**Kick-off: welding robot for the rental fleet**

A firm that rents out welding equipment wants a floor-mounted six-axis arc welding robot arm, supplied with its wire feed and power source as one set. Its customers are small fabrication shops that take a set for a few weeks. Many of them have never run a robot, so torches get knocked, and a returned set goes out again the next day. We plan 300 sets a year.

The arm carries 6 kg at the tool flange. Its wrist centre must reach 1,500 mm from the arm's vertical axis, anywhere in a 300° arc. At full reach it must swing 180° between two fixtures in 1.5 s. The wire must return to a taught point within ±0.1 mm.

A knocked torch must stop the arm and come back to its place without tools. If an axis runs into the end of its travel at full speed, the loss must be no more than a part that one fitter renews on site. Hoses at the torch end must not catch on clamps and workpieces.

What it has to fit:
- floor plates of 900 x 700 mm with four M16 threads on a 712 mm circle, which must hold the base and its sockets
- the fleet's 400 A power source on its liquid cooler: 51 kg together, about 730 x 270 mm, with four M8 threads underneath at 580 x 140 mm
- 1.2 mm wire on 15 kg, 300 mm spools
- a hand pallet truck for the power source: forks 160 mm wide, 540 mm over both, 85 mm high when lowered
- three-phase 400 V, with at most 4 kW for the arm

The arm works in grinding dust and spatter, so it needs IP54. The whole set stays under 400 kg and is slung into place.

Works cost should stay below €15,000 a set, without controller, power source and cooler. Processes and suppliers are open.

The designer's answer:

**Where the hose and the weight go**

I start at the torch, because rental customers will do most of their damage there. A torch hose slung over the forearm is the cheap answer, and it suits solid gearboxes. It also hooks on every clamp the wrist reaches past. I run the hose inside instead: through a hollow roll axis, the forearm and the wrist. It is 24 mm thick and has thin cables beside it, so the roll reducer gets a 46 mm bore and the tool flange a 45 mm one.

That settles the wrist. A twist motor in line with the flange would block the hole. Both wrist motors therefore lie across the forearm, each with its belt under a side cover. The twist drive crosses the bend axis through a 48:36 bevel pair, and the hose passes through the middle of the smaller gear. The price is coupling: the twist motor must also turn when the wrist bends, and each N m of twist takes 1.33 N m from the bend axis.

The wire feeder weighs 5.9 kg and sits behind the elbow, where the push to the torch is short and its weight helps balance the forearm. The spool stays on the turret. Spool and case weigh 18 kg, and at the elbow they would add 18 × 9.81 × 0.78 = 138 N m to the shoulder.

The links are 780 mm from shoulder to elbow, then 655 mm along the forearm with a 160 mm offset. With the shoulder 270 mm ahead of the waist axis, reach is 270 + 780 + √(655² + 160²) = 1,724 mm.

**What each axis has to hold**

I estimate 20 kg for the lower arm, 35 for the elbow, 15 for the forearm and 5 for the wrist. Stretched level with 6 kg on the flange, the shoulder holds (20 × 0.39 + 35 × 0.78 + 6 × 0.43 + 15 × 1.13 + 5 × 1.45 + 6 × 1.65) × 9.81, about 700 N m. An 8 N m motor through 161:1 at 80% gives 1,030 N m, and the reducer is rated 1,080. The 16 N m brake holds 2,576 N m through the same ratio.

The waist carries no weight in torque, but it has to swing about 125 kg m², and I allow 35 more for its own motor and gears. Its peak of 2,200 N m gives 14 rad/s², so 160°/s would come up in about 0.2 s. Under the power cap below it takes about 0.25 s, and a half turn about 1.3 s. The same motor serves here, through 82:22 spur gears and a 35:1 reducer, 130:1 in all. A motor on the waist axis would be simpler, but the harness has to rise there. The motor stands 104 mm behind, and the cables pass through a 40 mm guide tube. The waist bearing sees the shoulder's 2,600 N m peak, some 750 N m from the accelerated arm on its 270 mm offset, about 100 N m from the turret, and 240 N m from swinging round at full speed. That makes about 3,700 N m, and I estimate 3,850 with the arm half raised, against 3,920. The margin is thin; if it proves too thin, the drive has to limit the shoulder's peak. The shoulder bearing is rated 2,940 N m, more than the waist's whole peak can put into it.

The elbow needs about 130 N m and gets 4 × 121 × 0.8 = 387. The roll axis needs about 15 N m and has 80; its reducer is sized by its bore. For the wrist I take the 6 kg at 200 mm from the bend axis and 100 mm off the twist axis. Bend then needs 15 N m plus 1.33 × 6 for the twist, so 23 of its 32. Twist needs 6 of its 15.

**Castings, sheet and bar**

At 300 a year, die-casting tools would never pay back, and welded boxes cost hours of work on every set. I sand-cast the bodies with cores and machine only seats and holes. Base and turret are ductile iron, since they are stiff, compact and do not swing far out. The links beyond them are A356 aluminium. Sand casting asks for walls of about 7 mm, draft, and extra metal where screws land. The base deck thickens from 7 mm at the wall to 16 mm at the edge of the reducer's pad.

The lower arm hangs on one side of the shoulder. A fork would need a second bearing and would close in the elbow. The arm is a hollow box, 164 mm wide at the shoulder, 120 at the elbow and 112 thick. Across the slot in its outer face, the shoulder's peak bends it to about 2,600,000 / 208,000 = 13 MPa. Twisting adds to that; I estimate local peaks below 50 MPa, still to be tested.

Brackets are laser-cut and bent steel; shafts, gear blanks and torch parts are turned. The one odd shape is a double-bent cable duct in the elbow, which I print in nylon. Motors, reducers, bevel pair, belts, feeder and torch neck are bought. Waist and shoulder share one motor type and the two wrist axes another, which also keeps the fleet's spares few.

**When it hits something**

The torch sits on a ring that three springs press against three cone studs. Each spring gives 14.5 N/mm × 10 mm = 145 N. The ring tips at 145 × 49 mm = 7 N m in its weakest direction, about 27 N at the nozzle. Three switches under the ring tell the controller to stop the arm, and the cones guide the ring home.

At the waist, a 28 mm steel pin hangs in front and meets a padded block behind. It bears the drive's peak torque and bends in a full-speed crash. The peak puts 2,200 / 0.202 = 10,900 N on it, 89 mm below its lug, which makes 450 MPa; so the 42CrMo4 has to be quenched and tempered, to yield at some 750. One set screw frees it, and a hollow in the base gives room to draw it down and out. Shoulder and elbow have padded stops; roll and twist have none and rely on the controller's limits. Every axis can be homed again with a gauge pin.

**Cables, assembly and service**

Seven cables rise through the waist. Five go on in an 880 mm conduit behind the shoulder, run up inside the lower arm, and cross the elbow on its axis through a hollow reducer. The shoulder loop stays outside, because a solid reducer with its motor in line is simpler there. At these three joints each flexing length is gripped at both ends.

The build runs from the floor up: base with waist reducer, turret, shoulder, lower arm, then the elbow as a bench-built unit. The wrist is assembled twice. The first build measures the bevel backlash, and two shims are then ground to suit. Wrist motors unplug behind the side covers, and the encoder battery sits on a hatch in the base.

**Check against the brief**

- 6 kg payload: met in torque on every axis, by the sums above. The waist bearing isn't shown to bear the peak, as its 2% in hand rests on estimated masses. The parts have to be weighed and the shoulder's peak limited to suit.
- Reach: met, 1,724 mm.
- 300° arc: met, 330° between the ends of the waist's range. Stretched out, the arm sweeps 1,724 + 457 = 2,181 mm to the end of the nozzle, so the power source stands behind it on the left, 2,261 mm from the waist axis at its nearest. The supply pack lies loose on the floor behind the base, so its slack has to be tried at both ends.
- Half turn: to be timed. With the power capped as below it takes under 1.4 s by calculation, but the inertia in that sum is an estimate.
- ±0.1 mm: to be tested. The waist gears have 0.16 mm of play at 82 mm radius; behind 35:1 that is ±0.06 mm at the wire, fully stretched. The bevel pair adds about ±0.03 mm. That leaves ±0.01 mm for reducers and belts, whose play has still to be added up; the waist gears may need a closer mesh.
- Knocked torch: switches and self-return are built in; trip force and return to be tested. The ring has 7 mm of travel; the speed from which the arm stops within that must be worked out, and the travel or the speed changed to suit.
- End-of-travel crash: missed on roll and twist, which have no hard stops, so an overrun would wind up the cables. Each needs a stop with a renewable pin that yields before the gears do, which cuts its travel to under 360°. The pins have still to be sized: on roll between the drive's peak of 240 N m and the reducer's 402; on twist the drive's 45 N m is already all that the bevel pair bears, so that peak has to come down first. The waist should lose only its pin; that, the shoulder and elbow stops, and the bend axis, where the wrist meets the forearm, are to be tested. First the blow on the last three has to be calculated; the bend axis has no pad and may need a renewable one.
- Hoses: met at the torch end. The 38 mm supply pack and the wire conduit still run outside. I estimate that the pack bends to 116 mm, barely three diameters, with the elbow fully open, where it also touches the arm. The makers have to state the least bend radius of the pack, and of the torch hose, which bends to 75 mm in the wrist. If the pack's is larger, it needs a wider arch; if the torch hose's is, the bend axis must turn less far. The pack also needs a trial and perhaps a wear sleeve.
- Floor plate: met, 763 x 631 mm with sockets, on the given anchors. With the threads centred on the plate, its rear edge lies 450 mm behind the waist axis. A connector box that ends at 408 mm would put the sockets' levers 6 mm past that edge, so the box ends at 400 mm and the levers 2 mm inside. Only the plugs stand past it.
- Power source, spool and pallet truck: met. The stand is drilled for the cooler's threads, and its fork openings are 90 mm high, 231 and 220 wide and 190 apart, for forks 220 apart. The spool case is 326 mm wide inside.
- 4 kW: met by a cap in the controller, to be tested. Lifting the stretched arm at full speed takes 700 × 2.8 / 0.8, about 2.5 kW, but the motors' ratings add up to 6.95 kW. The waist's peak alone makes 2,200 × 2.8, about 6.2 kW, so the controller caps the total at 4 kW. That leaves 4 × 0.8 = 3.2 kW for the waist, whose 160 × 2.8² / 2, about 630 J, then comes up within 0.3 s; the half turn still takes under 1.4 s.
- IP54: to be tested. Gaskets, shaft seals and a floor cover protect the base, gears and motors. Through the lower arm's two core openings dust would reach the sleeved harness, so rubber plugs shut them. Past the lower opening the supply pack runs only 0.5 mm off the arm, so the plugs sit up to 2.5 mm below its face. They are set in soft sealant, because two of the arm's root screws are reached through that opening.
- Mass: I budget 315 kg, and the iron castings may add some 30 kg. That is under 400, to be weighed.
- Slinging: missed as drawn. The base has four M12 eyebolt threads, but much of the weight lies above them, so the slung arm could topple. The lifting points have to go above the folded arm's centre of gravity before the lift is tried. How high that is, and what each point then carries, has still to be worked out.
- Cost: not costed; the parts have to be priced against the €15,000 before release. Sand castings, shared motors and bought reducers serve it.

**Top-heavy on the hook, unstopped at the wrist**

Still missing from the model below are the stops on roll and twist and the higher lifting points. They hold up its release.

design.py (build123d, millimetres) builds the pieces and their assembly, and ends with product, the parts list, where each made piece names the folder of its shop programs. Its other words: bodies: what moves as one, the first standing still; joins: how the copies of a body hold; joints: a tree, each at 0 in the pose drawn; stops: copies that meet at the end of a range; couples: gears, screws, belts and cables; followers: pushed along until they touch; springs: their two ends; cables: drawn only; order: each copy with the way it comes from, and how far; show: about six seconds of the product at work; stands: false if it is held, hung or bolted down; mounted: what a wall, door or bench holds; yearly: how many are made in a year; spec: the ratings, loads, sizes and flows of such a product; drives: what moves each axis; tools: tool points with their payload; tolerances: datums, sizes and fits that matter, by piece. Part 1 of 7:

FILE: design.py
"""Six-axis arc welding robot with a hollow arm, its wire feed and its power source. Millimetres and degrees."""

import math
from functools import cache
from itertools import accumulate
from typing import NamedTuple

from build123d import *


# ---------------------------------------------------------------- axes and pose
J2_X, J2_Z = 270, 495  # shoulder, ahead of the waist axis and above the floor
ARM_LENGTH = 780  # J2 to J3
ROLL_OFFSET = 160  # J3 to the J4 line
FOREARM_LENGTH = 655  # J3 to J5, along the J4 line
LEAN, DIP, BEND = 32, 12.5, 25  # lower arm back from upright, forearm under level, wrist down from straight
FOLD = LEAN + DIP
J1_RANGE, J2_RANGE, J3_RANGE = (-165, 165), (-80, 135), (-155, 81)  # from the upright pose
J4_RANGE, J5_RANGE, J6_RANGE = (-180, 180), (-105, 105), (-220, 220)  # the wrist's ring meets the cheeks at 108
OVERRUN = 2  # from the end of a range to its hard stop

# Link frames: x forward, y to the robot's left, z up, as the robot stands upright.
FLOOR = Location()
SHOULDER = Pos(J2_X, 0, J2_Z)
ARM = SHOULDER * Rot(0, -LEAN, 0)
ARM_TOP = ARM * Pos(0, 0, ARM_LENGTH)
ELBOW = ARM_TOP * Rot(0, FOLD, 0)
ROLL = ELBOW * Pos(0, 0, ROLL_OFFSET)
FORK = ROLL * Pos(FOREARM_LENGTH, 0, 0)
WRIST = FORK * Rot(0, BEND, 0)
OTHER_CHEEK = FORK * Rot(180, 0, 0) * FORK.inverse()  # takes what is on the right cheek to the left one
CHEEKS = (FLOOR, OTHER_CHEEK)
STAND = Pos(-2122, 1225, 0) * Rot(0, 0, 60)  # clear of the nozzle, which sweeps 2181 from the waist axis

# ---------------------------------------------------------------- screws: ISO 4762, ISO 273 medium, coarse pitch
PITCH = {3: 0.5, 4: 0.7, 5: 0.8, 6: 1, 8: 1.25, 10: 1.5, 12: 1.75, 16: 2, 32: 1.5, 50: 1.5}  # M32 and M50 are entry threads to EN 60423
TAP_DRILL = {3: 2.5, 4: 3.3, 5: 4.2, 6: 5, 8: 6.8, 10: 8.5, 12: 10.2, 16: 14, 32: 30.5}
CLEARANCE = {3: 3.4, 4: 4.5, 5: 5.5, 6: 6.6, 8: 9, 10: 11, 12: 13.5}
HEAD = {3: 5.5, 4: 7, 5: 8.5, 6: 10, 8: 13, 10: 16, 12: 18}
SOCKET = {3: 2.5, 4: 3, 5: 4, 6: 5, 8: 6, 10: 8, 12: 10}
SPOT_FACE = {3: 6.5, 4: 8, 5: 10, 6: 12, 8: 15, 10: 18, 12: 22}
DRILL_POINT = 0.3  # height of a 118 degree point, in diameters
LEAD = 0.8  # lead-in chamfer of seats and spigots
PLAY, CLOSE_PLAY, WIDE_PLAY = 0.04, 0.08, 0.16  # off the diameter of a spigot; of a wide one in a milled register that centres a motor, and of any other
SLIP = 0.02  # on a bore that slips over a dowel or a bearing's ring
DRAFT = 1.2
CENTRE_HOLE = 3.5  # depth of a 60 degree centre
UP = (Align.CENTER, Align.CENTER, Align.MIN)


# ---------------------------------------------------------------- drawing aids
def top(z, x=0, y=0):
    return Pos(x, y, z)


def under(z, x=0, y=0):
    return Pos(x, y, z) * Rot(180, 0, 0)


def right(y, x=0, z=0):
    """A face at y that looks to the robot's right; its own x and y are the link's x and z."""
    return Pos(x, y, z) * Rot(90, 0, 0)


def left(y, x=0, z=0):
    return Pos(x, y, z) * Rot(-90, 0, 0)


def ahead(x, y=0, z=0):
    """A face at x that looks forward; its own x and y are the link's y and z."""
    return Location(Plane((x, y, z), (0, 1, 0), (1, 0, 0)))


def behind(x, y=0, z=0):
    return ahead(x, y, z) * Rot(180, 0, 0)


def polar(radius, angle):
    return radius * math.cos(math.radians(angle)), radius * math.sin(math.radians(angle))


def circle(face, diameter, count, start=0):
    """Places on a bolt circle; count is a number, or the angles themselves."""
    angles = [start + 360 * k / count for k in range(count)] if isinstance(count, int) else count
    return [face * Pos(*polar(diameter / 2, a)) for a in angles]


def grid(face, xs, ys):
    return [face * Pos(x, y) for x in xs for y in ys]


def four(face, pitches):
    return grid(face, *((-pitch / 2, pitch / 2) for pitch in pitches))


def rectangle(x0, x1, y0, y1, radius=0):
    return [(x0, y0, radius), (x1, y0, radius), (x1, y1, radius), (x0, y1, radius)]


def centred(size, radius=0):
    return rectangle(-size[0] / 2, size[0] / 2, -size[1] / 2, size[1] / 2, radius)


def hexagon(across):
    return [polar(across / math.sqrt(3), 60 * k) for k in range(6)]


def mirrored(half):
    """A closed outline from its half on the +y side."""
    return [(p[0], -p[1], *p[2:]) for p in half] + half[::-1]


def corners(points):
    """Each corner (x, y, radius) of an outline: one point if it is sharp, else its arc's start, middle and end."""
    for k, p in enumerate(points):
        here, radius = Vector(p[0], p[1]), p[2] if len(p) > 2 else 0
        if not radius:
            yield (here,)
            continue
        a, b = ((Vector(*q[:2]) - here).normalized() for q in (points[k - 1], points[(k + 1) % len(points)]))
        half = math.radians(a.get_angle(b)) / 2
        run = radius / math.tan(half)
        yield here + a * run, here + (a + b).normalized() * (radius / math.sin(half) - radius), here + b * run


def outline(points, face=FLOOR):
    """The sketch inside the corners (x, y) or (x, y, radius), laid on a face."""
    turns, edges = list(corners(points)), []
    for turn, following in zip(turns, turns[1:] + turns[:1]):
        if len(turn) == 3:
            edges.append(Edge.make_three_point_arc(*turn))
        if (following[0] - turn[-1]).length > 1e-6:
            edges.append(Edge.make_line(turn[-1], following[0]))
    return Face(Wire(edges)).moved(face)


def inset(points, by):
    """A counter-clockwise outline, moved inward."""
    out = []
    for k, p in enumerate(points):
        here = Vector(p[0], p[1])
        a, b = (here - Vector(*points[k - 1][:2])).normalized(), (Vector(*points[(k + 1) % len(points)][:2]) - here).normalized()
        moved = here + Vector(-a.Y - b.Y, a.X + b.X) * (by / (1 + a.dot(b)))
        radius = max(p[2] - math.copysign(1, a.cross(b).Z) * by, 1) if len(p) > 2 and p[2] else 0
        out.append((moved.X, moved.Y, radius))
    return out


def slope(angle):
    return math.tan(math.radians(angle))


def folded(path, thickness, radius):
    """The section of a bent sheet: path runs along one of its faces, and the metal lies to the left."""
    ways = [(Vector(*b) - Vector(*a)).normalized() for a, b in zip(path, path[1:])]
    near, far = [], []
    for p, a, b in zip(path, [ways[0], *ways], [*ways, ways[-1]]):
        moved = Vector(*p) + Vector(-a.Y - b.Y, a.X + b.X) * (thickness / (1 + a.dot(b)))
        leftward = a.cross(b).Z > 0
        near.append((*p, (radius + thickness * leftward) * (a != b)))
        far.append((moved.X, moved.Y, (radius + thickness * (not leftward)) * (a != b)))
    return near + far[::-1]


def prism(points, face, height, mode=Mode.ADD):
    extrude(outline(points, face), amount=height, dir=Plane(face).z_dir, mode=mode)


def drafted(points, face, height, mode=Mode.ADD, angle=DRAFT):
    """An outline raised from a face, with sides that lean in."""
    loft([outline(points, face), outline(inset(points, abs(height) * slope(angle)), face * Pos(0, 0, height))], ruled=True, mode=mode)


def turn(profile, face=FLOOR, mode=Mode.ADD):
    """A section of (radius, height) corners, revolved about a face's normal."""
    revolve(outline(profile, face * Rot(90, 0, 0)), Axis(face), mode=mode)


def rod(diameter, low, high, face=FLOOR, mode=Mode.ADD):
    with Locations(face * Pos(0, 0, min(low, high))):
        Cylinder(diameter / 2, abs(high - low), align=UP, mode=mode)


def seat(diameter, depth, face):
    """A bore sunk into a face, with its lead-in."""
    turn([(0, 0), (diameter / 2 + LEAD, 0), (diameter / 2, -LEAD), (diameter / 2, -depth), (0, -depth)], face, Mode.SUBTRACT)


def keyway(bore, width, depth, low, high):
    prism(rectangle(0, bore / 2 + depth, -width / 2, width / 2), top(low), high - low, Mode.SUBTRACT)


class Holes(NamedTuple):
    """Like holes. at: their mouths, z out of the metal; tap: depth of thread; how: drill, ream or mill."""

    at: list
    d: float
    depth: float
    tap: float = 0
    how: str = "drill"
    through: bool = False


def drill(*patterns):
    for holes in patterns:
        r = (TAP_DRILL[holes.d] if holes.tap and not holes.through else holes.d) / 2
        point = 2 * r * DRILL_POINT * (holes.how != "mill" and not holes.through)
        thread = [(holes.d / 2, 0), (holes.d / 2, -holes.tap), (r, -holes.tap)] if holes.tap and not holes.through else [(r, 0)]
        tool = Solid.revolve(outline([(0, 0), *thread, (r, -holes.depth), (0, -holes.depth - point)], right(0)), 360, Axis.Z)
        add([tool.moved(at) for at in holes.at], mode=Mode.SUBTRACT)


class Bolts(NamedTuple):
    """Like screws. at: the joint face at each, z toward the head; grip: from there to under the head."""

    at: list
    d: int
    length: int
    grip: float
    sides: tuple = (FLOOR,)
    standard: str = "ISO4762"

    def within(self, frame, height=0):
        return [frame.inverse() * at * Pos(0, 0, height) for at in self.at]

    def on_all_sides(self):
        return self._replace(at=[side * at for side in self.sides for at in self.at], sides=(FLOOR,))

    def tapped(self, frame, through=0):
        thread = math.ceil(self.length - self.grip + 1.5 * PITCH[self.d])
        if through:
            return Holes(self.within(frame), self.d, through, through, through=True)
        return Holes(self.within(frame), self.d, math.ceil(thread + 2 * PITCH[self.d]), thread)

    def cleared(self, frame, below=0):
        return Holes(self.within(frame, self.grip), CLEARANCE[self.d], self.grip + below, through=True)

    def spot(self, frame, depth, d=0):
        return Holes(self.within(frame, self.grip + depth), d or SPOT_FACE[self.d], depth, how="mill")

    def sockets(self, frame):
        """The tapped holes of a bought part."""
        return Holes(self.within(frame), self.d, self.length - self.grip + 2, through=True)

    def threads(self, frame):
        holes = self.sockets(frame)
        return [thread(False, self.d, at, holes.depth) for at in holes.at]

    def heads(self):
        return self.on_all_sides().within(FLOOR, self.grip)


class Dowels(NamedTuple):
    """Like dowel pins. at: the joint face at each, z out of the piece that they are pressed into; proud: how far they stand out."""

    at: list
    d: int
    length: int
    proud: int
    diamond: bool = False  # relieved along the x of its place, so that it only clocks

    def seats(self, frame, through=0):
        return Holes([frame.inverse() * at for at in self.at], self.d, through or self.length - self.proud + 1, how="ream", through=bool(through))

    def sockets(self, frame, through=0):
        return Holes([frame.inverse() * at * under(0) for at in self.at], self.d + SLIP, through or self.proud + 2, how="ream", through=bool(through))


def point(frame, x=0, y=0, z=0):
    return [round(v, 4) for v in (frame * Pos(x, y, z)).position]


def way(frame, x=0, y=0, z=1):
    return [round(v, 6) for v in (frame * Pos(x, y, z)).position - frame.position]


def thread(male, d, mouth, depth):
    return {"male": male, "d": d, "pitch": PITCH[d], "from": point(mouth), "to": point(mouth, z=-depth)}


# ---------------------------------------------------------------- bought drive parts
class Servo(NamedTuple):
    """AC servo motor. z = 0 is its flange, with the body above and the keyed shaft below."""

    name: str
    side: int
    length: int
    pilot: int
    pilot_height: float
    pcd: int
    screw: int
    flange: int
    shaft: int
    reach: int
    key: int
    grams: int
    tapped: bool = False  # screws go into its flange, not through it


MOTOR_130 = Servo("AC servo motor 130 frame, 2500 W, 8 N m, 3000 rpm, 24 V brake 16 N m, absolute encoder, IP65", 130, 175, 110, 5, 145, 8, 12, 22, 55, 6, 9000)
MOTOR_110 = Servo("AC servo motor 110 frame, 1250 W, 4 N m, 3000 rpm, 24 V brake 8 N m, absolute encoder, IP65", 110, 155, 95, 5, 130, 8, 12, 19, 55, 6, 5500)
MOTOR_60 = Servo("AC servo motor 60 frame, 400 W, 1.27 N m, 3000 rpm, 24 V brake 1.3 N m, absolute encoder, IP65", 60, 120, 50, 3, 70, 5, 7, 14, 35, 5, 1700)
MOTOR_40 = Servo("AC servo motor 40 frame, 150 W, 0.48 N m, 3000 rpm, 24 V brake 0.48 N m, absolute encoder, flying lead, IP65", 40, 122, 30, 2.5, 46, 4, 9, 8, 27, 3, 850, True)
KEY_RISE = {3: 1.2, 5: 2, 6: 2.5}  # DIN 6885: a key's height over its shaft
KEYWAY = {3: 1.4, 5: 2.3, 6: 2.8}  # and the hub's keyway depth
MOTOR_STACK, MOTOR_WALL, MOTOR_CAP = (0.14, 0.5), (0.55, 0.6), 0.8  # stator, rear bearing wall and encoder cap, in lengths


class Cycloid(NamedTuple):
    """Cycloidal reducer. z = 0 is the end away from the motor, and z runs toward the motor."""

    name: str
    ratio: int
    carrier: int
    length: int
    boss: int  # pilot on the carrier
    boss_at: tuple
    body: int
    case: tuple
    flange: int
    flange_at: tuple
    shaft: int
    shaft_at: tuple
    bore: int
    grams: tuple  # case, carrier with its cranks and discs, input
    offset: tuple = (0, 0)  # of the input from the axis


BOSS_HEIGHT = 5
J1_GEAR = Cycloid("cycloidal reducer, hollow, sealed at its output, with grease ports, 35 to 1, 1176 N m, tilting moment 3920 N m", 35, 186, 70, 90, (-BOSS_HEIGHT, 0), 216, (5, 70), 264, (34, 56), 96, (16, 102), 54, (8000, 11100, 3400))
J2_GEAR = Cycloid("cycloidal reducer, sealed, with grease ports and coupling jaws on its input, 161 to 1, 1080 N m, tilting moment 2940 N m", 161, 212, 80, 100, (-BOSS_HEIGHT, 0), 240, (6, 72), 280, (16, 36), 50, (10, 81), 29, (6400, 13700, 1400))
J3_GEAR = Cycloid("cycloidal reducer, hollow, sealed, with grease ports and a spur input stage, 121 to 1, 412 N m, tilting moment 1660 N m", 121, 132, 70, 96, (70, 70 + BOSS_HEIGHT), 160, (0, 68), 190, (8, 30), 24, (40, 75), 28, (3900, 5100, 340), polar(34, -20))


class Jaws(NamedTuple):
    """Backlash-free jaw coupling with clamp hubs. z = 0 is a hub's inner face, with its jaws above and its body below."""

    name: str
    d: int
    bore: int
    hub: int
    gap: int  # between the hubs
    hole: int  # through the spider
    key: int


J2_JAWS = Jaws("backlash-free jaw coupling size 24, clamp hub 22 H7 with keyway, spider 92 shore A, 35 N m, peak 70 N m, takes 0.14 of offset", 55, MOTOR_130.shaft, 18, 18, J2_GEAR.bore, MOTOR_130.key)
J3_JAWS = Jaws("backlash-free jaw coupling size 19, clamp hubs 19 H7 with keyway, spider 92 shore A, 12 N m, peak 24 N m, takes 0.1 of offset", 40, MOTOR_110.shaft, 25, 16, 18, MOTOR_110.key)
JAWS, SPIDER_RING, SPIDER_FLOAT, HUB_SLIT = 3, 3, 1, 1


class StrainWave(NamedTuple):
    """Strain wave reducer with its crossed roller bearing. z = 0 is the output face, and z runs toward the input."""

    name: str
    ratio: int
    output: int
    body: int
    case: tuple
    flange: int
    flange_at: tuple
    shaft: int
    end: int  # the input's end, and its diameter there
    end_d: int
    bore: int
    grams: int


J4_GEAR = StrainWave("strain wave reducer size 40 with hollow input shaft, 50 to 1, rated 137 N m, peak 402 N m", 50, 118, 140, (4, 70), 175, (16, 30), 55, 78, 64, 46, 7400)
WRIST_GEAR = StrainWave("strain wave reducer, unit 20 with input shaft, 80 to 1, rated 34 N m, peak 74 N m", 80, 62, 74, (4, 37), 95, (11, 19), 14, 56, 10, 0, 1100)
WRIST_GEAR_PILOT = (20, 4)  # recess in its output face
RUN = 0.1  # gap between the parts of a bought unit

BELT_PITCH, BELT_WIDTH, BELT_LAND, BELT_BACK = 5, 10, 0.425, 0.575  # T5
BELT_TOOTH = ((1.325, 0), (0.9, 1.2))  # half width and depth at root and tip
PULLEY_FACE, PULLEY_RIM, PULLEY_HUB = 11, 1, 6
PULLEY_REGISTER = (72, 4)  # centres the large roll pulley on the end of the reducer's input


class Belt(NamedTuple):
    teeth: int
    driven: int
    driver: int

    def radius(self, teeth):
        return teeth * BELT_PITCH / (2 * math.pi)

    def centres(self):
        free = (self.teeth - (self.driven + self.driver) / 2) * BELT_PITCH / 4
        return free + math.sqrt(free**2 - (self.radius(self.driven) - self.radius(self.driver)) ** 2 / 2)

    def lean(self):
        return math.asin((self.radius(self.driven) - self.radius(self.driver)) / self.centres())

    def phases(self):
        """The angle of one tooth on the driven pulley and on the driver."""
        tangent, run = 90 - math.degrees(self.lean()), self.centres() * math.cos(self.lean())
        return tangent, tangent + math.degrees(run % BELT_PITCH / self.radius(self.driver))


J4_BELT, WRIST_BELT = Belt(70, 48, 24), Belt(82, 18, 15)


class Gland(NamedTuple):
    """Screwed gland, with a rubber insert that is pierced for each cable. z = 0 is its seat, with the thread below."""

    name: str
    thread: int
    reach: int
    across: int
    hexagon: float
    height: int
    bore: int
    insert: int
    insert_at: tuple
    mouth: float


CONDUIT_D, BRAID_D, GRIP = 28.5, 22, 0.6  # the harness's conduit, NW 23, and its sleeve in the arm; how much an insert's holes are under their cables
FITTING = Gland("conduit fitting M32 x 1.5 for NW 23, with locking clip and strain relief, insert for five cables, IP66", 32, 10, 40, 8, 42, 25, 28, (3, 19), CONDUIT_D)
ELBOW_GLAND = Gland("brass cable gland M32 x 1.5, insert for five cables, IP68", 32, 8, 36, 7.4, 31, 24, 27, (10, 28), 24)
ROLL_GLAND = Gland("split cable gland M50 x 1.5 with strain relief, insert for a tube and three cables, IP54", 50, 10, 55, 16, 20, 40, 44, (2, 18), 40)


class Clip(NamedTuple):
    """Rubber-lined P-clip. z = 0 is the underside of its legs, which point along x; the cable runs along y."""

    d: int
    screw: float  # from the cable
    run: float  # of the lining along the lower leg, and its angle round the loop
    arc: int
    grams: tuple


WRIST_CLIP, TRAY_CLIP = Clip(6, 11.5, 4, 275, (4.4, 0.7)), Clip(15, 14.5, 6.74, 293, (6.6, 1.6))  # each is 1 under what it grips
CLIP_W, CLIP_T, CLIP_LINING, CLIP_WIDE, CLIP_BEND, CLIP_GAP, CLIP_SCREW, CLIP_HOLE = 12, 0.8, 1.5, 14.4, 1.5, 0.2, 5, 5.3

# ---------------------------------------------------------------- base and waist (J1)
BASE_R, BASE_H, BASE_WALL, SKIRT_Z = 240, 130, 7, 3
PAD_Z, PAD_UNDER, PAD_EDGE = 136, 114, 104  # the reducer's pad, its underside, and where it meets the deck
BASE_SKIN = [(0, SKIRT_Z), (BASE_R, SKIRT_Z), (BASE_R - 2.5, 118, 3), (226, BASE_H, 3), (PAD_EDGE, BASE_H, 5), (100, PAD_Z), (0, PAD_Z)]
BASE_ROOM = [(0, SKIRT_Z), (BASE_R - BASE_WALL, SKIRT_Z), (BASE_R - 2.5 - BASE_WALL, 114, 4), (223, BASE_H - BASE_WALL, 4), (PAD_EDGE, PAD_UNDER), (0, PAD_UNDER)]  # the deck thickens from the wall to the pad
BASE_RIB = [(80, BASE_H), (80, PAD_UNDER + 4), (100, PAD_UNDER), (BASE_R, 70), (BASE_R, BASE_H)]
FOOT_ANGLES, FOOT_R, FOOT_W, FOOT_H = (45, 135, 225, 315), 392, 122, 18
FOOT = rectangle(BASE_R - 22, FOOT_R, -FOOT_W / 2, FOOT_W / 2, 12)
GUSSET_FOOT, GUSSET_TOP, GUSSET_Z = rectangle(212, 352, 30, 57), rectangle(212, 352, 33, 54), 127
GUSSET = [(212, FOOT_H - 1), (350, FOOT_H - 1), (332, FOOT_H, 16), (276, GUSSET_Z - 2, 26), (212, GUSSET_Z)]
FOOT_RIB = ((322, 7, FOOT_H - 1), (286, 4, 52))  # reach, half width and height at its root and its top
ANCHOR_PCD, ANCHOR_HOLE, DOWEL, DOWEL_OFFSET = 712, 18, 12, 36  # M16 anchors
SCALLOP_X, SCALLOP_R, SCALLOP_Z = 228, 44, 24  # room to draw the stop pin
BOX_X, BOX_W, BOX_H, BOX_END = -400, 230, 122, 14  # the sockets end 48 further back, within the floor plate's 450
BOX_ROOM = BOX_W / 2 - BASE_WALL - 2  # half its width inside
BOX_WINDOW = (180, 84)
GASKET_T, PLATE_Z, PLATE_SIZE, PLATE_T = 1, 62, (222, 110), 4  # connector plate
HATCH, HATCH_T, HATCH_GASKET, HATCH_WINDOW, HATCH_X, HATCH_Z = (116, 92), 3, 2, (92, 68), -330, 66  # carries the encoders' cell
LEDGE_Z, LEDGE_W, FLOOR_Z, FLOOR_T = (16, 22), 25, 12, 2  # the base is shut from below
FLOOR_SCREW_IN, FLOOR_BOSS, FLOOR_SEAL = 9, 14, (17, 8, 6)  # in from the wall; the foam strip's place, width and free height
EYE_PCD, EYE_BOSS, EYE_SEAT = 410, (32, 95), 2  # four M12 for eyebolts, which are taken out after lifting
STOP_R, STOP_PIN_D, STOP_PIN_Z = 202, 28, (141, 250)  # the pin bends before its lug breaks, and is renewed after a crash
STOP_SOCKET, STOP_GROOVE, STOP_SET_SCREW = 60, (24, 9), (8, 12)  # the pin sits in its lug with its full section
STOP_BLOCK, STOP_PAD_Z, STOP_KEY, STOP_BOSS = (50, 40, 50), 131, 7, (56, 62)  # behind the waist, keyed into a slot
BUFFER, BUFFER_SEAT, BUFFER_Z = (34, 28, 14), 2, 30  # pads of the waist's and the elbow's stops
# Each axis is homed with a gauge pin, through one link into the next, as the robot stands upright
GAUGE, WRIST_GAUGE, J1_GAUGE_AT = 6, 4, (13, 170)

RING_R, RING_FLANGE_R, RING_Z, RING_FLANGE_Z, RING_TOP = 152, 176, 142, 198, 220
SHELF_Z = (PAD_Z + J1_GEAR.flange_at[1], 204)
CORD, CORD_GROOVE = 3, 2.4  # O-rings, and the depth of their grooves
NECK_BORE, RING_SPIGOT, RING_GROOVE = 280, 11, (223, 227, CORD_GROOVE)
RING_RIBS, RING_RIB = 48, ((RING_R + 6, 3.5, 186), (RING_R + 8, 4.5, RING_FLANGE_Z + 1))
DRAIN_ANGLES, DRAIN_Z = (-12, 35), 160  # fresh grease goes in on the turret's deck, and pushes the old out here, below the reducer's discs
DRAIN, DRAIN_STUD, DRAIN_WAY = (5, 13, 50), (10, 8), 17  # a pipe from each of the reducer's ports through the skirt: bore, hexagon and length
RING_SECTION = [(145, RING_Z), (RING_R - 1.2, RING_Z), (RING_R, RING_FLANGE_Z, 2.5), (RING_FLANGE_R, RING_FLANGE_Z), (RING_FLANGE_R, RING_TOP), ((NECK_BORE - WIDE_PLAY) / 2, RING_TOP),
                ((NECK_BORE - WIDE_PLAY) / 2, RING_TOP + RING_SPIGOT - LEAD), (NECK_BORE / 2 - LEAD, RING_TOP + RING_SPIGOT), (131, RING_TOP + RING_SPIGOT), (130, SHELF_Z[1]), (J1_GEAR.body / 2 + PLAY / 2, SHELF_Z[1]),
                (J1_GEAR.body / 2 + PLAY / 2, SHELF_Z[0] + LEAD), (J1_GEAR.body / 2 + LEAD, SHELF_Z[0]), (144, SHELF_Z[0])]
MODULE, PINION_TEETH, WHEEL_TEETH, BACKLASH = 2, 22, 82, 0.08
J1_MOTOR_X = -MODULE * (PINION_TEETH + WHEEL_TEETH) / 2
DECK_Z, NECK_R = 290, 150
TUBE_D, TUBE_BORE, TUBE_FLANGE, TUBE_TOP = 50, 40, (80, 6), DECK_Z - 0.5  # guide tube
TUBE_SPIGOT, TUBE_GROOVE = 14, (4, 8)  # in the carrier's bore
GLAND, GLAND_ROOM, GLAND_FLANGE, GLAND_EARS = (70, 44), (60, 32), (76, 6), 96  # a hood over the guide tube, where the harness parts
GLAND_PORT_Y, GLAND_BUSH, GLAND_BUSHES = -12, 15, ((-8, 19), (8, 19))  # the conduit's thread, and the bushes that grip the two large cables
# Diameter, radius and angle of each cable in the harness: waist, shoulder, elbow, roll, bend, twist, collision loop
BUNDLE = ((11, 16.5, 21), (11, 16.5, -21), (10, 5.5, 0), (8, 6.6, 100), (7, 7, 180), (7, 7, 255), (4, 8.6, 305))
BUNDLE_OFFSET, ARM_BUNDLE = -6, BUNDLE[2:]
GEAR_BEARING, GEAR_BEARING_Z, TUBE_SEAL = (60, 78, 10), 266, (TUBE_D, 72, 8)  # 6812
WHEEL_Z, WHEEL_FACE, WHEEL_RECESS = PAD_Z + J1_GEAR.shaft_at[1], 20, 2
SHAFT_SHOULDER = MOTOR_130.pilot_height + 1  # the pinion is drawn against it
PINION_FACE, PINION_HUB, PINION_LENGTH = 22, 36, MOTOR_130.reach - SHAFT_SHOULDER + 0.5
END_WASHER = (6.6, 28, 4)

# ---------------------------------------------------------------- turret and shoulder (J2)
FLANGE_TOP = 233
NECK_SKIN = [(0, RING_TOP), (RING_FLANGE_R, RING_TOP), (RING_FLANGE_R, FLANGE_TOP, 2), (NECK_R, FLANGE_TOP + 6, 4), (NECK_R, DECK_Z), (0, DECK_Z)]
NECK_ROOM = [(0, RING_TOP), (NECK_BORE / 2 + 3, RING_TOP + RING_SPIGOT + 2), (NECK_BORE / 2 + 3, 277, 6), (54, 277, 5), (48, GEAR_BEARING_Z - 1), (0, GEAR_BEARING_Z - 1)]
NECK_FRONT = [(NECK_BORE / 2 + 4, RING_TOP + RING_SPIGOT + 2), (128, 238, 4), (126, 262, 12), (44, 265), (44, 280), (NECK_BORE / 2 + 4, 280)]  # thicker wall and deck under the pedestal
NECK_FRONT_ARC = (-95, 70)
DECK_CAST = DECK_Z - 3  # crown of the deck round its machined pads
MOTOR_PAD, MOTOR_PAD_UNDER = [(J1_MOTOR_X - 69, 0), (J1_MOTOR_X - 67.5, -68, 6), (42, -68, 6), (43.5, 0), (42, 68, 6), (J1_MOTOR_X - 67.5, 68, 6)], 264
BRACKET_PAD, BRACKET_SEAT = rectangle(-48, 48, 64, 132, 8), [(-44, 50), (41, 50), (39, 132, 8), (-42, 132, 8)]
PINION_WAY = 56
PLUG_BOSS, PLUG_BOSS_SUNK, PLUG_BOSS_AT = centred((38, 48), 4), 2, (-151, -47, 258)  # y, x and z of its face
SHOULDER_R, SHOULDER_FACE, SEAM_Y, SEAM_Z, SEAM_FRONT_Z = 154, -125, -48, 385, 360
PEDESTAL = [(44, 280), (158, 280), (166, 268, 6), (286, 272, 60), (416, 434, 150), (J2_X + 150, J2_Z), (J2_X - 150, J2_Z), (108, 390, 220), (56, 291, 20), (44, 286)]
PEDESTAL_ROOM = [(72, 296, 5), (168, 296, 8), (178, 278, 8), (282, 281, 50), (324, 334, 4), (175, 430, 5), (122, 430, 5), (116, 385, 100)]
CORE_HOLES = ((152, 352, 36), (274, 308, 30))  # x, z, diameter
BUTTRESS = [(88, 280), (132, 280), (122, 292), (94, 292)], [(84, 280), (150, 280), (108, 372), (104, 372)]
TURRET_WALL = 7
SEAM_WALL = 26  # behind the shoulder cover's seat, round its screws and dowels
LUG, LUG_HALF = rectangle(140, STOP_R + 26, STOP_PIN_Z[1], 320, 4), 28
J2_OUT_Y = -128
J2_SEAT_Y, RECESS_D = J2_OUT_Y + J2_GEAR.flange_at[1], 283
COVER_BACK, COVER_ROOM, COVER_REGISTER, COVER_SPIGOT = 14, 264, 272, 5
SHOULDER_COVER = [((MOTOR_130.pilot + PLAY) / 2, -COVER_BACK), (COVER_ROOM / 2, -COVER_BACK), (COVER_ROOM / 2, SEAM_Y - COVER_SPIGOT + 1), (COVER_REGISTER / 2 - LEAD, SEAM_Y - COVER_SPIGOT + 1),
                  ((COVER_REGISTER - CLOSE_PLAY) / 2, SEAM_Y - COVER_SPIGOT + 1 + LEAD), ((COVER_REGISTER - CLOSE_PLAY) / 2, SEAM_Y), (SHOULDER_R - 1, SEAM_Y), (SHOULDER_R - 2, 0),
                  (MOTOR_130.pilot / 2 + LEAD, 0), ((MOTOR_130.pilot + PLAY) / 2, -LEAD)]
DOG_R, DOG_HALF, DOG_H, J2_GAUGE_R = (64, 128), 24, 30, 116  # a steel sector on the reducer's carrier meets two buffers in the cover
J2_BUFFER, J2_BUFFER_R, COVER_LUG = (52, 30, 30), 100, rectangle(70, 134, 30, 52)

# ---------------------------------------------------------------- lower arm and elbow (J3)
ARM_OUT, ARM_IN, ARM_WALL = -260, -148, 7
ARM_HALF, NOSE_HALF, ARM_ROUND, ARM_CROWN = 82, 60, (22, 12), 3
ARM_FLANGE_R, ARM_FLANGE_Y, ARM_WEB = 112, -144, 74
HUB_R, HUB_OUT, HUB_IN = 101, -210, -162
NOSE_STEP = (74, -230)
ARM_SLOT, ARM_SLOT_Z = (112, 24, 11), 98
ARM_WINDOW, ARM_WINDOW_Z = (56, 44, 10), ARM_LENGTH - 52
SLOT_PLUG_T, WINDOW_PLUG_T = 8, 5  # rubber plugs shut both, below the face that the hose pack runs along
ARM_RIM, ARM_RIM_Z = (18, 11), (40, 70, 126, 176)  # thicker walls round the slot, and where they swell and run out
ARM_PORT_Z, ARM_PORT_FACE, ARM_PORT_BOSS = 235, (50, 2), (56, 12)  # the harness enters by a tapped boss in the inner face
ARM_HARNESS_Y, ARM_HARNESS_R, NOSE_WAY = -232, 68, 60  # it runs up inside, and leaves through the elbow's reducer
ARM_BOSSES, ARM_BOSS_X, ARM_SEATS = (190, 607), 36, 2.5  # seats are cut into the crown of the outer face
MARK_PAD, MARK_Z = 28, 390
EAR, EAR_T = [(0, -8), (0, 99), (-108, 96, 8), (-143, 44, 40), (-143, -3, 8)], 24  # on the hub: carries the elbow's stop
J3_STOP_R, J3_STOP_ANGLE, J3_BLOCK, J3_GAUGE_AT = 126, 150, (28, 56, 35), (134, 176)
BELL_LUG, BELL_LUG_Y = [(92, 0), (138, 0, 2), (127, 24, 3), (80, 24)], -145  # from the face that a buffer meets
CLAMP_Z, CLAMP_SEAT, CLAMP_PITCH = (140, 520), (84, 26), 66
J3_OUT_Y = HUB_IN - J3_GEAR.flange_at[0] + J3_GEAR.length
BELL_R, BELL_FACE, BELL_FLANGE_Y, BELL_PILOT = 145, -76, -92, 150
BELL_SKIN = [(98, HUB_IN + 2), (104, HUB_IN + 2), (105, -138), (107.5, -137), (108.5, -126, 40), (122, BELL_FLANGE_Y - 2), (124, BELL_FLANGE_Y)]
BELL = [*BELL_SKIN, (BELL_R, BELL_FLANGE_Y), (BELL_R, BELL_FACE), ((BELL_PILOT - CLOSE_PLAY) / 2, BELL_FACE),
        ((BELL_PILOT - CLOSE_PLAY) / 2, BELL_FACE + 4 - LEAD), (BELL_PILOT / 2 - LEAD, BELL_FACE + 4), (J3_GEAR.boss / 2 + PLAY / 2, BELL_FACE + 4), (J3_GEAR.boss / 2 + PLAY / 2, J3_OUT_Y + LEAD), (J3_GEAR.boss / 2 + LEAD, J3_OUT_Y),
        (83, J3_OUT_Y), (84, -133, 3), (97, -134, 3)]
BELL_RELIEFS = (([(-170, 51), (-61, 51, 10), (-16, 96, 10), (20, 160), (-170, 160)], 18), ([(-170, 68), (-60, 68, 10), (-28, 100, 10), (0, 160), (-170, 160)], 40))  # room for the roll cone
J3_MOTOR_Y, J3_PAD, J3_PAD_T, BARREL_WALL = 44, centred((120, 120), 14), 20, 7
BARREL_SKIN = [(0, BELL_FACE), (BELL_R, BELL_FACE), (BELL_R + 1.6, 0), (BELL_R - 3, 12, 10), (86, 36, 8), (84, J3_MOTOR_Y), (0, J3_MOTOR_Y)]
BARREL_ROOM = [(0, BELL_FACE + 10), (116, BELL_FACE + 10, 4), (121, BELL_FACE + 26, 4), (BELL_R - 6, BELL_FACE + 26, 4), (BELL_R - 6, 4, 8), (94, J3_MOTOR_Y - J3_PAD_T, 8), (0, J3_MOTOR_Y - J3_PAD_T)]
CHIN = [(60, 30), (150, 30), (162, 110), (60, 160)]
FRONT_LEDGE = rectangle(120, 168, 10, 38, 4)
SHELF_TOP, REAR_LEDGE = 24, rectangle(-190, -100, -2, 30, 3)
DUCT, DUCT_X, DUCT_SEAT, DUCT_PLAY = (26, 30.2), -52, 8, 0.3  # leads the harness from the reducer's bore past the coupling to a gland beside the motor

# ---------------------------------------------------------------- roll housing (J4); x along the roll axis, from the elbow
CONE_R, CONE_BACK, COLLAR_X, COLLAR_BORE = 128, -81, 176, 140
CONE_SKIN = [(0, CONE_BACK), (CONE_R, CONE_BACK), (CONE_R, -71), (CONE_R - 1.5, -69.5), (CONE_R, -68), (CONE_R, -63, 8), (75, 11, 12), (75, 152), (78, 157), (78, COLLAR_X), (0, COLLAR_X)]
J4_OUT_X, CONE_BORE = -6, 224
J4_SEAT_X, J4_RECESS = J4_OUT_X - J4_GEAR.flange_at[0], J4_GEAR.flange + 2
ROLL_BEARING, ROLL_BEARING_X, ROLL_SEAL = (110, COLLAR_BORE, 16), 148, (110, COLLAR_BORE, 10)  # 6822
ROLL_SHOULDER, ROLL_FLOAT, SEAL_GRIP = 116, 1, 0.3  # the inner ring is pressed up to a shoulder, and the outer one slides in the collar; DIN 3760's allowance on the seal
CONE_ROOM = [(0, CONE_BACK), (CONE_BORE / 2, CONE_BACK), (CONE_BORE / 2, -56, 10), (J4_RECESS / 2, J4_SEAT_X - 3), (J4_RECESS / 2, J4_SEAT_X), ((J4_GEAR.body + PLAY) / 2, J4_SEAT_X), ((J4_GEAR.body + PLAY) / 2, J4_OUT_X), (67, 6), (67, COLLAR_X), (0, COLLAR_X)]
ROLL_COVER_RIM, ROLL_COVER_H, ROLL_COVER_WALL, ROLL_COVER_HOLE = 12, 32, 8, 88  # the belt and its large pulley go in through the hole
ROLL_COVER = [(ROLL_COVER_HOLE / 2, ROLL_COVER_H - ROLL_COVER_WALL), (106, ROLL_COVER_H - ROLL_COVER_WALL), (107, -4), (CONE_BORE / 2 - LEAD, -4), ((CONE_BORE - WIDE_PLAY) / 2, LEAD - 4), ((CONE_BORE - WIDE_PLAY) / 2, 0),
              (CONE_R - 1, 0), (CONE_R, 1), (CONE_R, ROLL_COVER_RIM - 3), (CONE_R - 3, ROLL_COVER_RIM), (114, ROLL_COVER_RIM), (113, ROLL_COVER_H), (ROLL_COVER_HOLE / 2, ROLL_COVER_H)]
J4_MOTOR_Y, J4_PLATE_T, J4_PULLEY_WAY = J4_BELT.centres(), 6, 52
J4_PLATE, J4_SLOTS = rectangle(-31, 32, -54, 54, 8), (-2, 6)  # the motor slides 6 toward the axis to take the belt, and 2 away
J4_WAY_Y = J4_MOTOR_Y - J4_SLOTS[1] / 2
ROOT_X, ROOT_PILOT, ROLL_BORE = COLLAR_X + 2, 56, 46  # the forearm's root
ROLL_SHAFT_L, ROLL_SHAFT_D, ROLL_FLANGES = ROOT_X - J4_OUT_X, 66, (10, 34)
HOSE_TUBE, HOSE_TUBE_HEAD = (40, 44, 107), (50, 14)  # a liner that floats in the reducer: bore, outside and length behind its head
GUIDE_R, GUIDE_T, GUIDE_FLAT, GUIDE_MOUTH, ROLL_FELT = 58, 5, 49.5, (64, 12), (HOSE_TUBE[1], 54, 8)  # shuts the cover's hole and carries the roll gland
# The torch hose turns in a liner that stands still; the wrist's cables and the collision lead lie outside it, on its left
HOSE_LINER, HOSE_OFFSET, LINER_LEAN = (27, 29, 500), -4, 0.5
ROLL_BUNDLE = ((7, 15.5, 25), (7, 15.5, -25), (4, 15.5, 0))
SIDE_LEDGE, SIDE_LEDGE_Y, SIDE_LEDGE_Z = rectangle(20, 80, 40, 64, 3), (80, 128), 60  # carries the accessory plate
ROLL_MARK, ROLL_MARK_Y = rectangle(86, 112, -34, -12, 3), -80
J4_GAUGE_X = 100

# ---------------------------------------------------------------- forearm and wrist (J5, J6); x from the J5 axis
ROOT_R, FLUTE, FLUTE_AT, FLUTE_GRIP = 62, (15, 46, 104, 6.5), (36, 28), 16
DRIVER_WAY = 14  # a straight driver reaches the root's screws from the fork
SIDE_Y, GAP_Y, FORK_X, FOREARM_WALL = 70, 50, -108, 7
SIDE = mirrored([(-333, 64, 4), (-243, 68, 30), (-200, 92, 30), (87, 92, 62)])
FOREARM_ROOM = [(-325, 52), (-300, 56), (-243, 61), (-200, 85), (FORK_X - 8, 85)]  # x and half height
SIDE_WINDOW, CHEEK_BORE, FORK_PORT = rectangle(-300, -222, -36, 36, 14), 104, (48, 76)
WRIST_MOTOR_Z = 44
WRIST_MOTOR_X = -math.sqrt(WRIST_BELT.centres() ** 2 - WRIST_MOTOR_Z**2)
MOTOR_WINDOW, WRIST_PLATE, WRIST_PLATE_T = (50, 44), rectangle(-42, 42, -24, 24, 5), 4
MOTOR_OUTLET, MOTOR_OUTLET_AT, OUTLET_NOTCH = (10, 12), (24.5, 78), (8, 12)  # a wrist motor's lead leaves its rear side, through a notch in the opening
# In each side window a bracket clamps one wrist cable, and holds its plug where the fingers reach it
CRADLE_X, CRADLE_T, CRADLE_PATH = (-293, -229), 2, [(SIDE_Y, 52), (SIDE_Y, 32), (22, 32), (22, -20)]
WRIST_CLIP_X, WRIST_PLUG, WRIST_PLUG_X = -287, (15, 56, 7.6), -263
LID_FLANGE, LID_EAVE, LID_H, LID_RIDGE, LID_ROOF, LID_WALL = 6, 24, 43, 27, 5.5, 8
LID_PLAN = mirrored([(-332, 63, 4), (-243, 66, 30), (-212, 79, 30), (75, 79, 50)])
LID_SCREWS = mirrored([(-172, 83), (-110, 83), (-46, 83), (20, 83), (78, 30)])
LID_RECESS, LID_RECESS_DEPTH, LID_SCALLOP = rectangle(-238, -8, -11, 11, 3), 2.5, 26
LID_BOSS, LID_BOSS_Z = 35, 4  # behind each scallop
LID_RIB = (-220, -212)  # parts the belt's room from the window behind it
WRIST_OUT_Y, BELT_Y = 41, 91  # both reducers' output faces, and the belts
SEAT_FLANGE = (128, 6)
BARREL_R, WRIST_HALF, SLOT_HALF, SLOT_X = 56, 48, 23, 30
WRIST_R, WRIST_FACE = 66, 122
WRIST_NOSE = [(0, 0), (BARREL_R - 0.5, 0), (50, 106), (50, 108), (WRIST_R, 113), (WRIST_R, WRIST_FACE), (0, WRIST_FACE)]
GEAR_ROOM, WHEEL_ROOM = (79, 38), (100, 28.5)  # diameter and floor
HUB_BEARING, CROSS_BEARING, FLANGE_SEAL = (50, 65, 7), (60, 90, 13), (70, 85, 8)
HUB_BEARING_Y, HUB_BEARING_FIT, HUB_SHOULDER = SLOT_HALF + 1.5, 0.03, 61
BEVEL_WHEEL, BEVEL_GEAR, BEVEL_FACE, BEVEL_BORE, BEVEL_BACK = 48, 36, 9, 50, 60  # module 2
BEVEL_BACKLASH = 0.02  # of the pair
J5_GAUGE_X, J6_GAUGE_R = 74, 56
FLANGE_X, FLANGE_D, FLANGE_BOSS, HOSE_BORE = 140, 70, (55, 3), 45  # hollow tool flange: 55 and 45 pilots, six M4
CAP_T, CAP_SPIGOT = 14, 2
FLANGE_NUT, FLANGE_THREAD, FLANGE_NUT_NOTCH = (70, 10), 1.5, (6, 72)  # M60 x 1.5, set with thread lock: clamps the bearing's inner ring
CAP_GAP = 0.3  # under the cap, so that its spigot clamps the bearing
# Each bevel gear is set by its own shim, ground to 0.01 between 0.8 and 1.2 after a trial build: one behind the wheel, one under the flange's bearing
BEVEL_SHIM, BEARING_SHIM = (60, 1), (79.5, 89.6, 1)
WRIST_PORT_X, WRIST_PORT_R, WRIST_PORT_ANGLE = 80, 49, 40  # the grease plugs stand square on the nose, on faces sunk below its skin
SHRINK_FIT = 0.07  # interference on the diameter
TAIL_SEAL, CHEEK_SEAL = (BEVEL_BORE, 58, 4), (WRIST_GEAR.body, WHEEL_ROOM[0], 4)  # hold the bevel gears' grease
CHEEK_SEAL_GRIP = (0.8, 0.6)  # a side: it is stretched onto the reducer, and its lip is bent in by the wrist's bore
APRON, APRON_HOLE, APRON_T = rectangle(-46, 46, -50, 50, 8), rectangle(-12.5, 17.5, -36, 36, 12), 3  # the torch hose swings in its slot as the wrist bends

# ---------------------------------------------------------------- torch; z along J6 from the tool flange
ADAPTER_D, ADAPTER_H, ADAPTER_STEP, ADAPTER_BORE = 122, 22, (102, 46), 38
# Three springs hold the breakaway ring's vee slots against three cone studs; it tilts or gives straight back, and comes home by itself
BREAK_RING, BREAK_BORE, BREAK_Z, BREAK_TRAVEL, BREAK_SKIRT = (95, 9), 36, 45, 7, 97.5
STUD_PCD, STUDS, STUD_D, STUD_THREAD, STUD_HEAD = 66, (30, 150, 272), 10, (6, 9), (16, 13, 4.5)  # uneven, so that the ring goes on one way only; cone, hexagon and its height
VEE, VEE_RUN = (12.5, 17), 3  # a slot's width and its mouth's, and its straight length
SPRING, SPRING_WIRE, SPRING_COILS, SPRING_FREE, SPRING_POCKET = (19, 32), 2.5, 6, 42, 20.5  # 15 N/mm: 440 N shut, 750 N at the end of the travel
SWITCH, SWITCH_PCD, SWITCHES, PLUNGER, LEAD_SLOT = (10, 20), 84, (90, 210, 330), (4, 12), (7, 18)
HOLDER, HOLDER_NECK, HOLDER_SPIGOT, HEAD_POCKET = (90, 24), (48, 44), 5, (20, 12)
HOLDER_FLUTES, HOLDER_FLUTE = 6, (18, 97, 9)  # diameter, circle and depth
NUT_D, NUT_THREAD, NUT_LENGTH, NUT_GRIPS, NUT_GRIP = 58, 1.5, 36, 6, (12, 66)
SLEEVE_D, SLEEVE_COLLAR, SLEEVE_LENGTH = 28, (46, 5.5), 44
SLEEVE_CONE, CONE_ANGLE, COLLAR_GAP = (30, 16), 10, 0.5  # the nut draws the neck into a cone
NECK_PIN, NECK_PIN_R, NECK_PIN_DEPTH = (3, 10), 19, 5  # clocks the neck
NECK_D, NECK_BEND, NECK_RADIUS, NECK_CORNER, NECK_STRAIGHT = 16, 36, 100, 190, 50
NECK_CORE, NECK_BORE_D, WATER_WAY, WATER_PCD, NECK_WALL = 13, 6, 2, 9.5, 1  # the conductor lies insulated in a dead steel tube
PLUG_Z, HOSE_PLUG, PLUG_SCREW = -20, (26, 32, 12), (6, 10)  # the torch hose's end: diameter, length and the depth of its socket
NOZZLE_D, NOZZLE_LENGTH, NOZZLE_BACK = 24, 92, 28
TIP_STUD, NOZZLE_THREAD, FINE_PITCH, NOZZLE_GRIP = 10, 20, 1, 12  # M10 x 1 in the conductor, M20 x 1 on the outer tube

# ---------------------------------------------------------------- wire feed, hoses, power source
HOSE_D, HOSE_Y, CLAMP_T, CLAMP_R, CLAMP_W = 38, ARM_OUT - 19.5, 2, 22, 20
CLAMP_LINING = (HOSE_D, 2 * CLAMP_R + 1, CLAMP_W)
INSERT_SQUEEZE = 2  # the insert of the harness's clamp stands this much higher than its saddle
FEEDER_X, FEEDER_Y, FEEDER_Z = (-445, -255), (-55, 125), (-75, 126)  # from the roll axis
TRAY_CLIP_AT, TRAY_BUNDLE = (-150, 100), ((4, 70), (4.5, 194), (4.5, 296), (6, 358))  # holds the four cables that go on from the elbow
SWIVEL, LEAD_COUPLING, LEAD_COUPLING_AT = (44, 36), (10, 50, 7), (-238, 106)  # of the torch hose, and of the collision loop on the tray
TRAY_T, TRAY_X, TRAY_Y, TRAY_LIP, INSULATOR = 3, (-470, -120), (-75, 125), 38, (22, 45)
RAMP_T, RAMP_ANGLE, RAMP_X, RAMP_Y, RAMP_LENGTH = 5, 62, (-48, 50), (104, 255), 82
SPOOL_AT, SPOOL_CASE, SPOOL, SPOOL_SEAT = (25, 310, 498), (332, 160), (300, 100, 52), 28
BRACKET_T, BRACKET_W, BRACKET_Y = 10, 92, 70
STAND_SIZE, STAND_T, STAND_LEG = (870, 378, 110), 3, 88

STAND_WINDOWS = ((-317, -86), (104, 324))
SOURCE_X, SOURCE_Y, SOURCE_HALF, COOLER_H, SOURCE_H = (-280, 420), -18, 134, 232, 510
BOARD, BOARD_T, BOARD_HOLES, STANDOFF, BOARD_PLUG = (84, 60), 1.6, (76, 52), 15, (-26, 16)
CELL_Y, CELL_PEGS = -12, ((-23.25, 6), (23.25, -6))  # Keystone 2460 holder for an AA cell
POWER_SOCKET, SIGNAL_SOCKET, LEAD_SOCKET, EARTH_STUD = Pos(32, 14), Pos(-72, 0) * Rot(0, 0, 90), (50, -29), (4, -29)  # on the connector plate
POWER_CUTOUT, SIGNAL_CUTOUT, SOCKET_DEPTH = (112, 35), (65, 35), 18  # bulkhead housings, sizes 24 B and 10 B
SOCKET_PITCH, SOCKET_FLANGE, SOCKET_BODY, SOCKET_LEVERS = (18, 32), (28, 43), (8, 29), 57  # the lengths are beyond the cut-out's
EARTH_LUG, EARTH_WASHER, M5_NUT = (5.3, 10, 1), (5.3, 10, 0.6), (8, 4.7)  # DIN 46234, DIN 6798 and ISO 4032

# ---------------------------------------------------------------- where the pieces sit
J1_GEAR_AT = top(PAD_Z)
J1_MOTOR_AT = top(DECK_Z, J1_MOTOR_X) * Rot(0, 0, 90)
PINION_AT = J1_MOTOR_AT * under(-SHAFT_SHOULDER)
WHEEL_AT = top(WHEEL_Z)
TUBE_AT = top(PAD_Z - BOSS_HEIGHT)
STOP_PIN_AT = top(STOP_PIN_Z[1], STOP_R)
STOP_BLOCK_AT = top(STOP_PAD_Z, -STOP_R + 2)
PLATE_SEAT = ahead(BOX_X, 0, PLATE_Z) * Rot(0, 180, 0)
PLATE_AT = PLATE_SEAT * top(GASKET_T)
SOCKETS = ((PLATE_AT * top(PLATE_T) * POWER_SOCKET, POWER_CUTOUT), (PLATE_AT * top(PLATE_T) * SIGNAL_SOCKET, SIGNAL_CUTOUT))
HATCH_SEAT = left(BOX_W / 2 - (HATCH_Z - SKIRT_Z) * slope(DRAFT), HATCH_X, HATCH_Z) * Rot(DRAFT, 0, 0)
HATCH_AT = HATCH_SEAT * top(HATCH_GASKET)
FLOOR_AT = under(FLOOR_Z)
GLAND_AT = top(DECK_Z)
BOARD_AT = HATCH_AT * under(-STANDOFF)
J2_GEAR_AT, J2_CARRIER_AT = SHOULDER * left(J2_OUT_Y), ARM * left(J2_OUT_Y)
SHOULDER_COVER_AT = SHOULDER * left(0)
J2_MOTOR_AT = SHOULDER_COVER_AT * Rot(0, 0, 180)
DOG_AT = J2_CARRIER_AT * top(J2_GEAR.length)
J2_INPUT_AT = J2_GEAR_AT * Rot(0, 0, 180)
J2_HUB_AT = J2_MOTOR_AT * under(-SHAFT_SHOULDER - J2_JAWS.hub)
J3_GEAR_AT, J3_CARRIER_AT = ARM_TOP * left(J3_OUT_Y - J3_GEAR.length), ELBOW * left(J3_OUT_Y - J3_GEAR.length)
BELL_AT = ELBOW * left(0)
J3_BLOCK_AT = ARM_TOP * left(HUB_IN) * Rot(0, 0, -J3_STOP_ANGLE) * Pos(J3_STOP_R, 0)
J3_PAD_AT = left(J3_MOTOR_Y) * Pos(*J3_GEAR.offset)
J3_MOTOR_AT = ELBOW * J3_PAD_AT * Rot(0, 0, 180)
J3_INPUT_AT = J3_CARRIER_AT * Pos(*J3_GEAR.offset)
J3_INPUT_END = J3_MOTOR_Y - MOTOR_110.reach - J3_JAWS.gap - J3_OUT_Y + J3_GEAR.length
J3_HUBS_AT = (J3_MOTOR_AT * under(-MOTOR_110.reach), J3_INPUT_AT * top(J3_INPUT_END))
FITTINGS_AT = (GLAND_AT * top(GLAND[1], 0, GLAND_PORT_Y) * Rot(0, 0, 90), ARM * left(ARM_IN - ARM_PORT_FACE[1], 0, ARM_PORT_Z))
ELBOW_GLAND_AT = ELBOW * left(J3_MOTOR_Y, DUCT_X)
J4_GEAR_AT, ROLL_SHAFT_AT = ROLL * behind(J4_OUT_X), ROLL * ahead(J4_OUT_X)
ROLL_COVER_AT = ROLL * behind(CONE_BACK)
J4_PLATE_AT = ROLL_COVER_AT * top(ROLL_COVER_H, J4_MOTOR_Y)
J4_MOTOR_AT = J4_PLATE_AT * top(J4_PLATE_T) * Rot(0, 0, 90)
J4_BELT_AT = J4_GEAR_AT * top(J4_GEAR.end + PULLEY_RIM + PULLEY_FACE / 2)
HOSE_TUBE_AT, GUIDE_AT = ROLL_SHAFT_AT * under(0), ROLL_COVER_AT * top(ROLL_COVER_H)
ROLL_GLAND_AT = GUIDE_AT * top(GUIDE_MOUTH[1])
LINER_AT = ROLL_GLAND_AT * under(ROLL_GLAND.height, HOSE_OFFSET) * Rot(0, LINER_LEAN, 0)
J5_GEAR_AT = FORK * right(-WRIST_OUT_Y)
J6_GEAR_AT = OTHER_CHEEK * J5_GEAR_AT
J5_OUTPUT_AT = WRIST * right(-WRIST_OUT_Y)
SEAT_AT = FORK * right(-SIDE_Y)
LID_AT = FORK * right(-SIDE_Y - GASKET_T)
WRIST_PLATE_AT = FORK * right(-SIDE_Y, WRIST_MOTOR_X, WRIST_MOTOR_Z)
J5_MOTOR_AT = WRIST_PLATE_AT * Rot(180, 0, 0)
WRIST_BELT_AT = FORK * right(-BELT_Y) * Rot(0, 0, math.degrees(math.atan2(WRIST_MOTOR_Z, WRIST_MOTOR_X)))
J4_PULLEY_AT = J4_BELT_AT * Pos(J4_BELT.centres(), 0) * Rot(0, 0, J4_BELT.phases()[1])
J4_ROTOR_AT = J4_PULLEY_AT * top((J4_BELT_AT.inverse() * J4_MOTOR_AT).position.Z)
WRIST_INPUT_AT = WRIST_BELT_AT * top(WRIST_OUT_Y - BELT_Y) * Rot(0, 0, WRIST_BELT.phases()[0])
INPUT_PULLEY_AT = WRIST_INPUT_AT * under(BELT_Y - WRIST_OUT_Y)
MOTOR_PULLEY_AT = WRIST_BELT_AT * Pos(WRIST_BELT.centres(), 0) * Rot(0, 0, WRIST_BELT.phases()[1]) * under(0)
WRIST_ROTOR_AT = MOTOR_PULLEY_AT * top(BELT_Y - SIDE_Y)
HUB_AT = WRIST * right(WRIST_OUT_Y)
J6_OUTPUT_AT = HUB_AT * Rot(180, 0, 0)
J6_AT = WRIST * ahead(0)
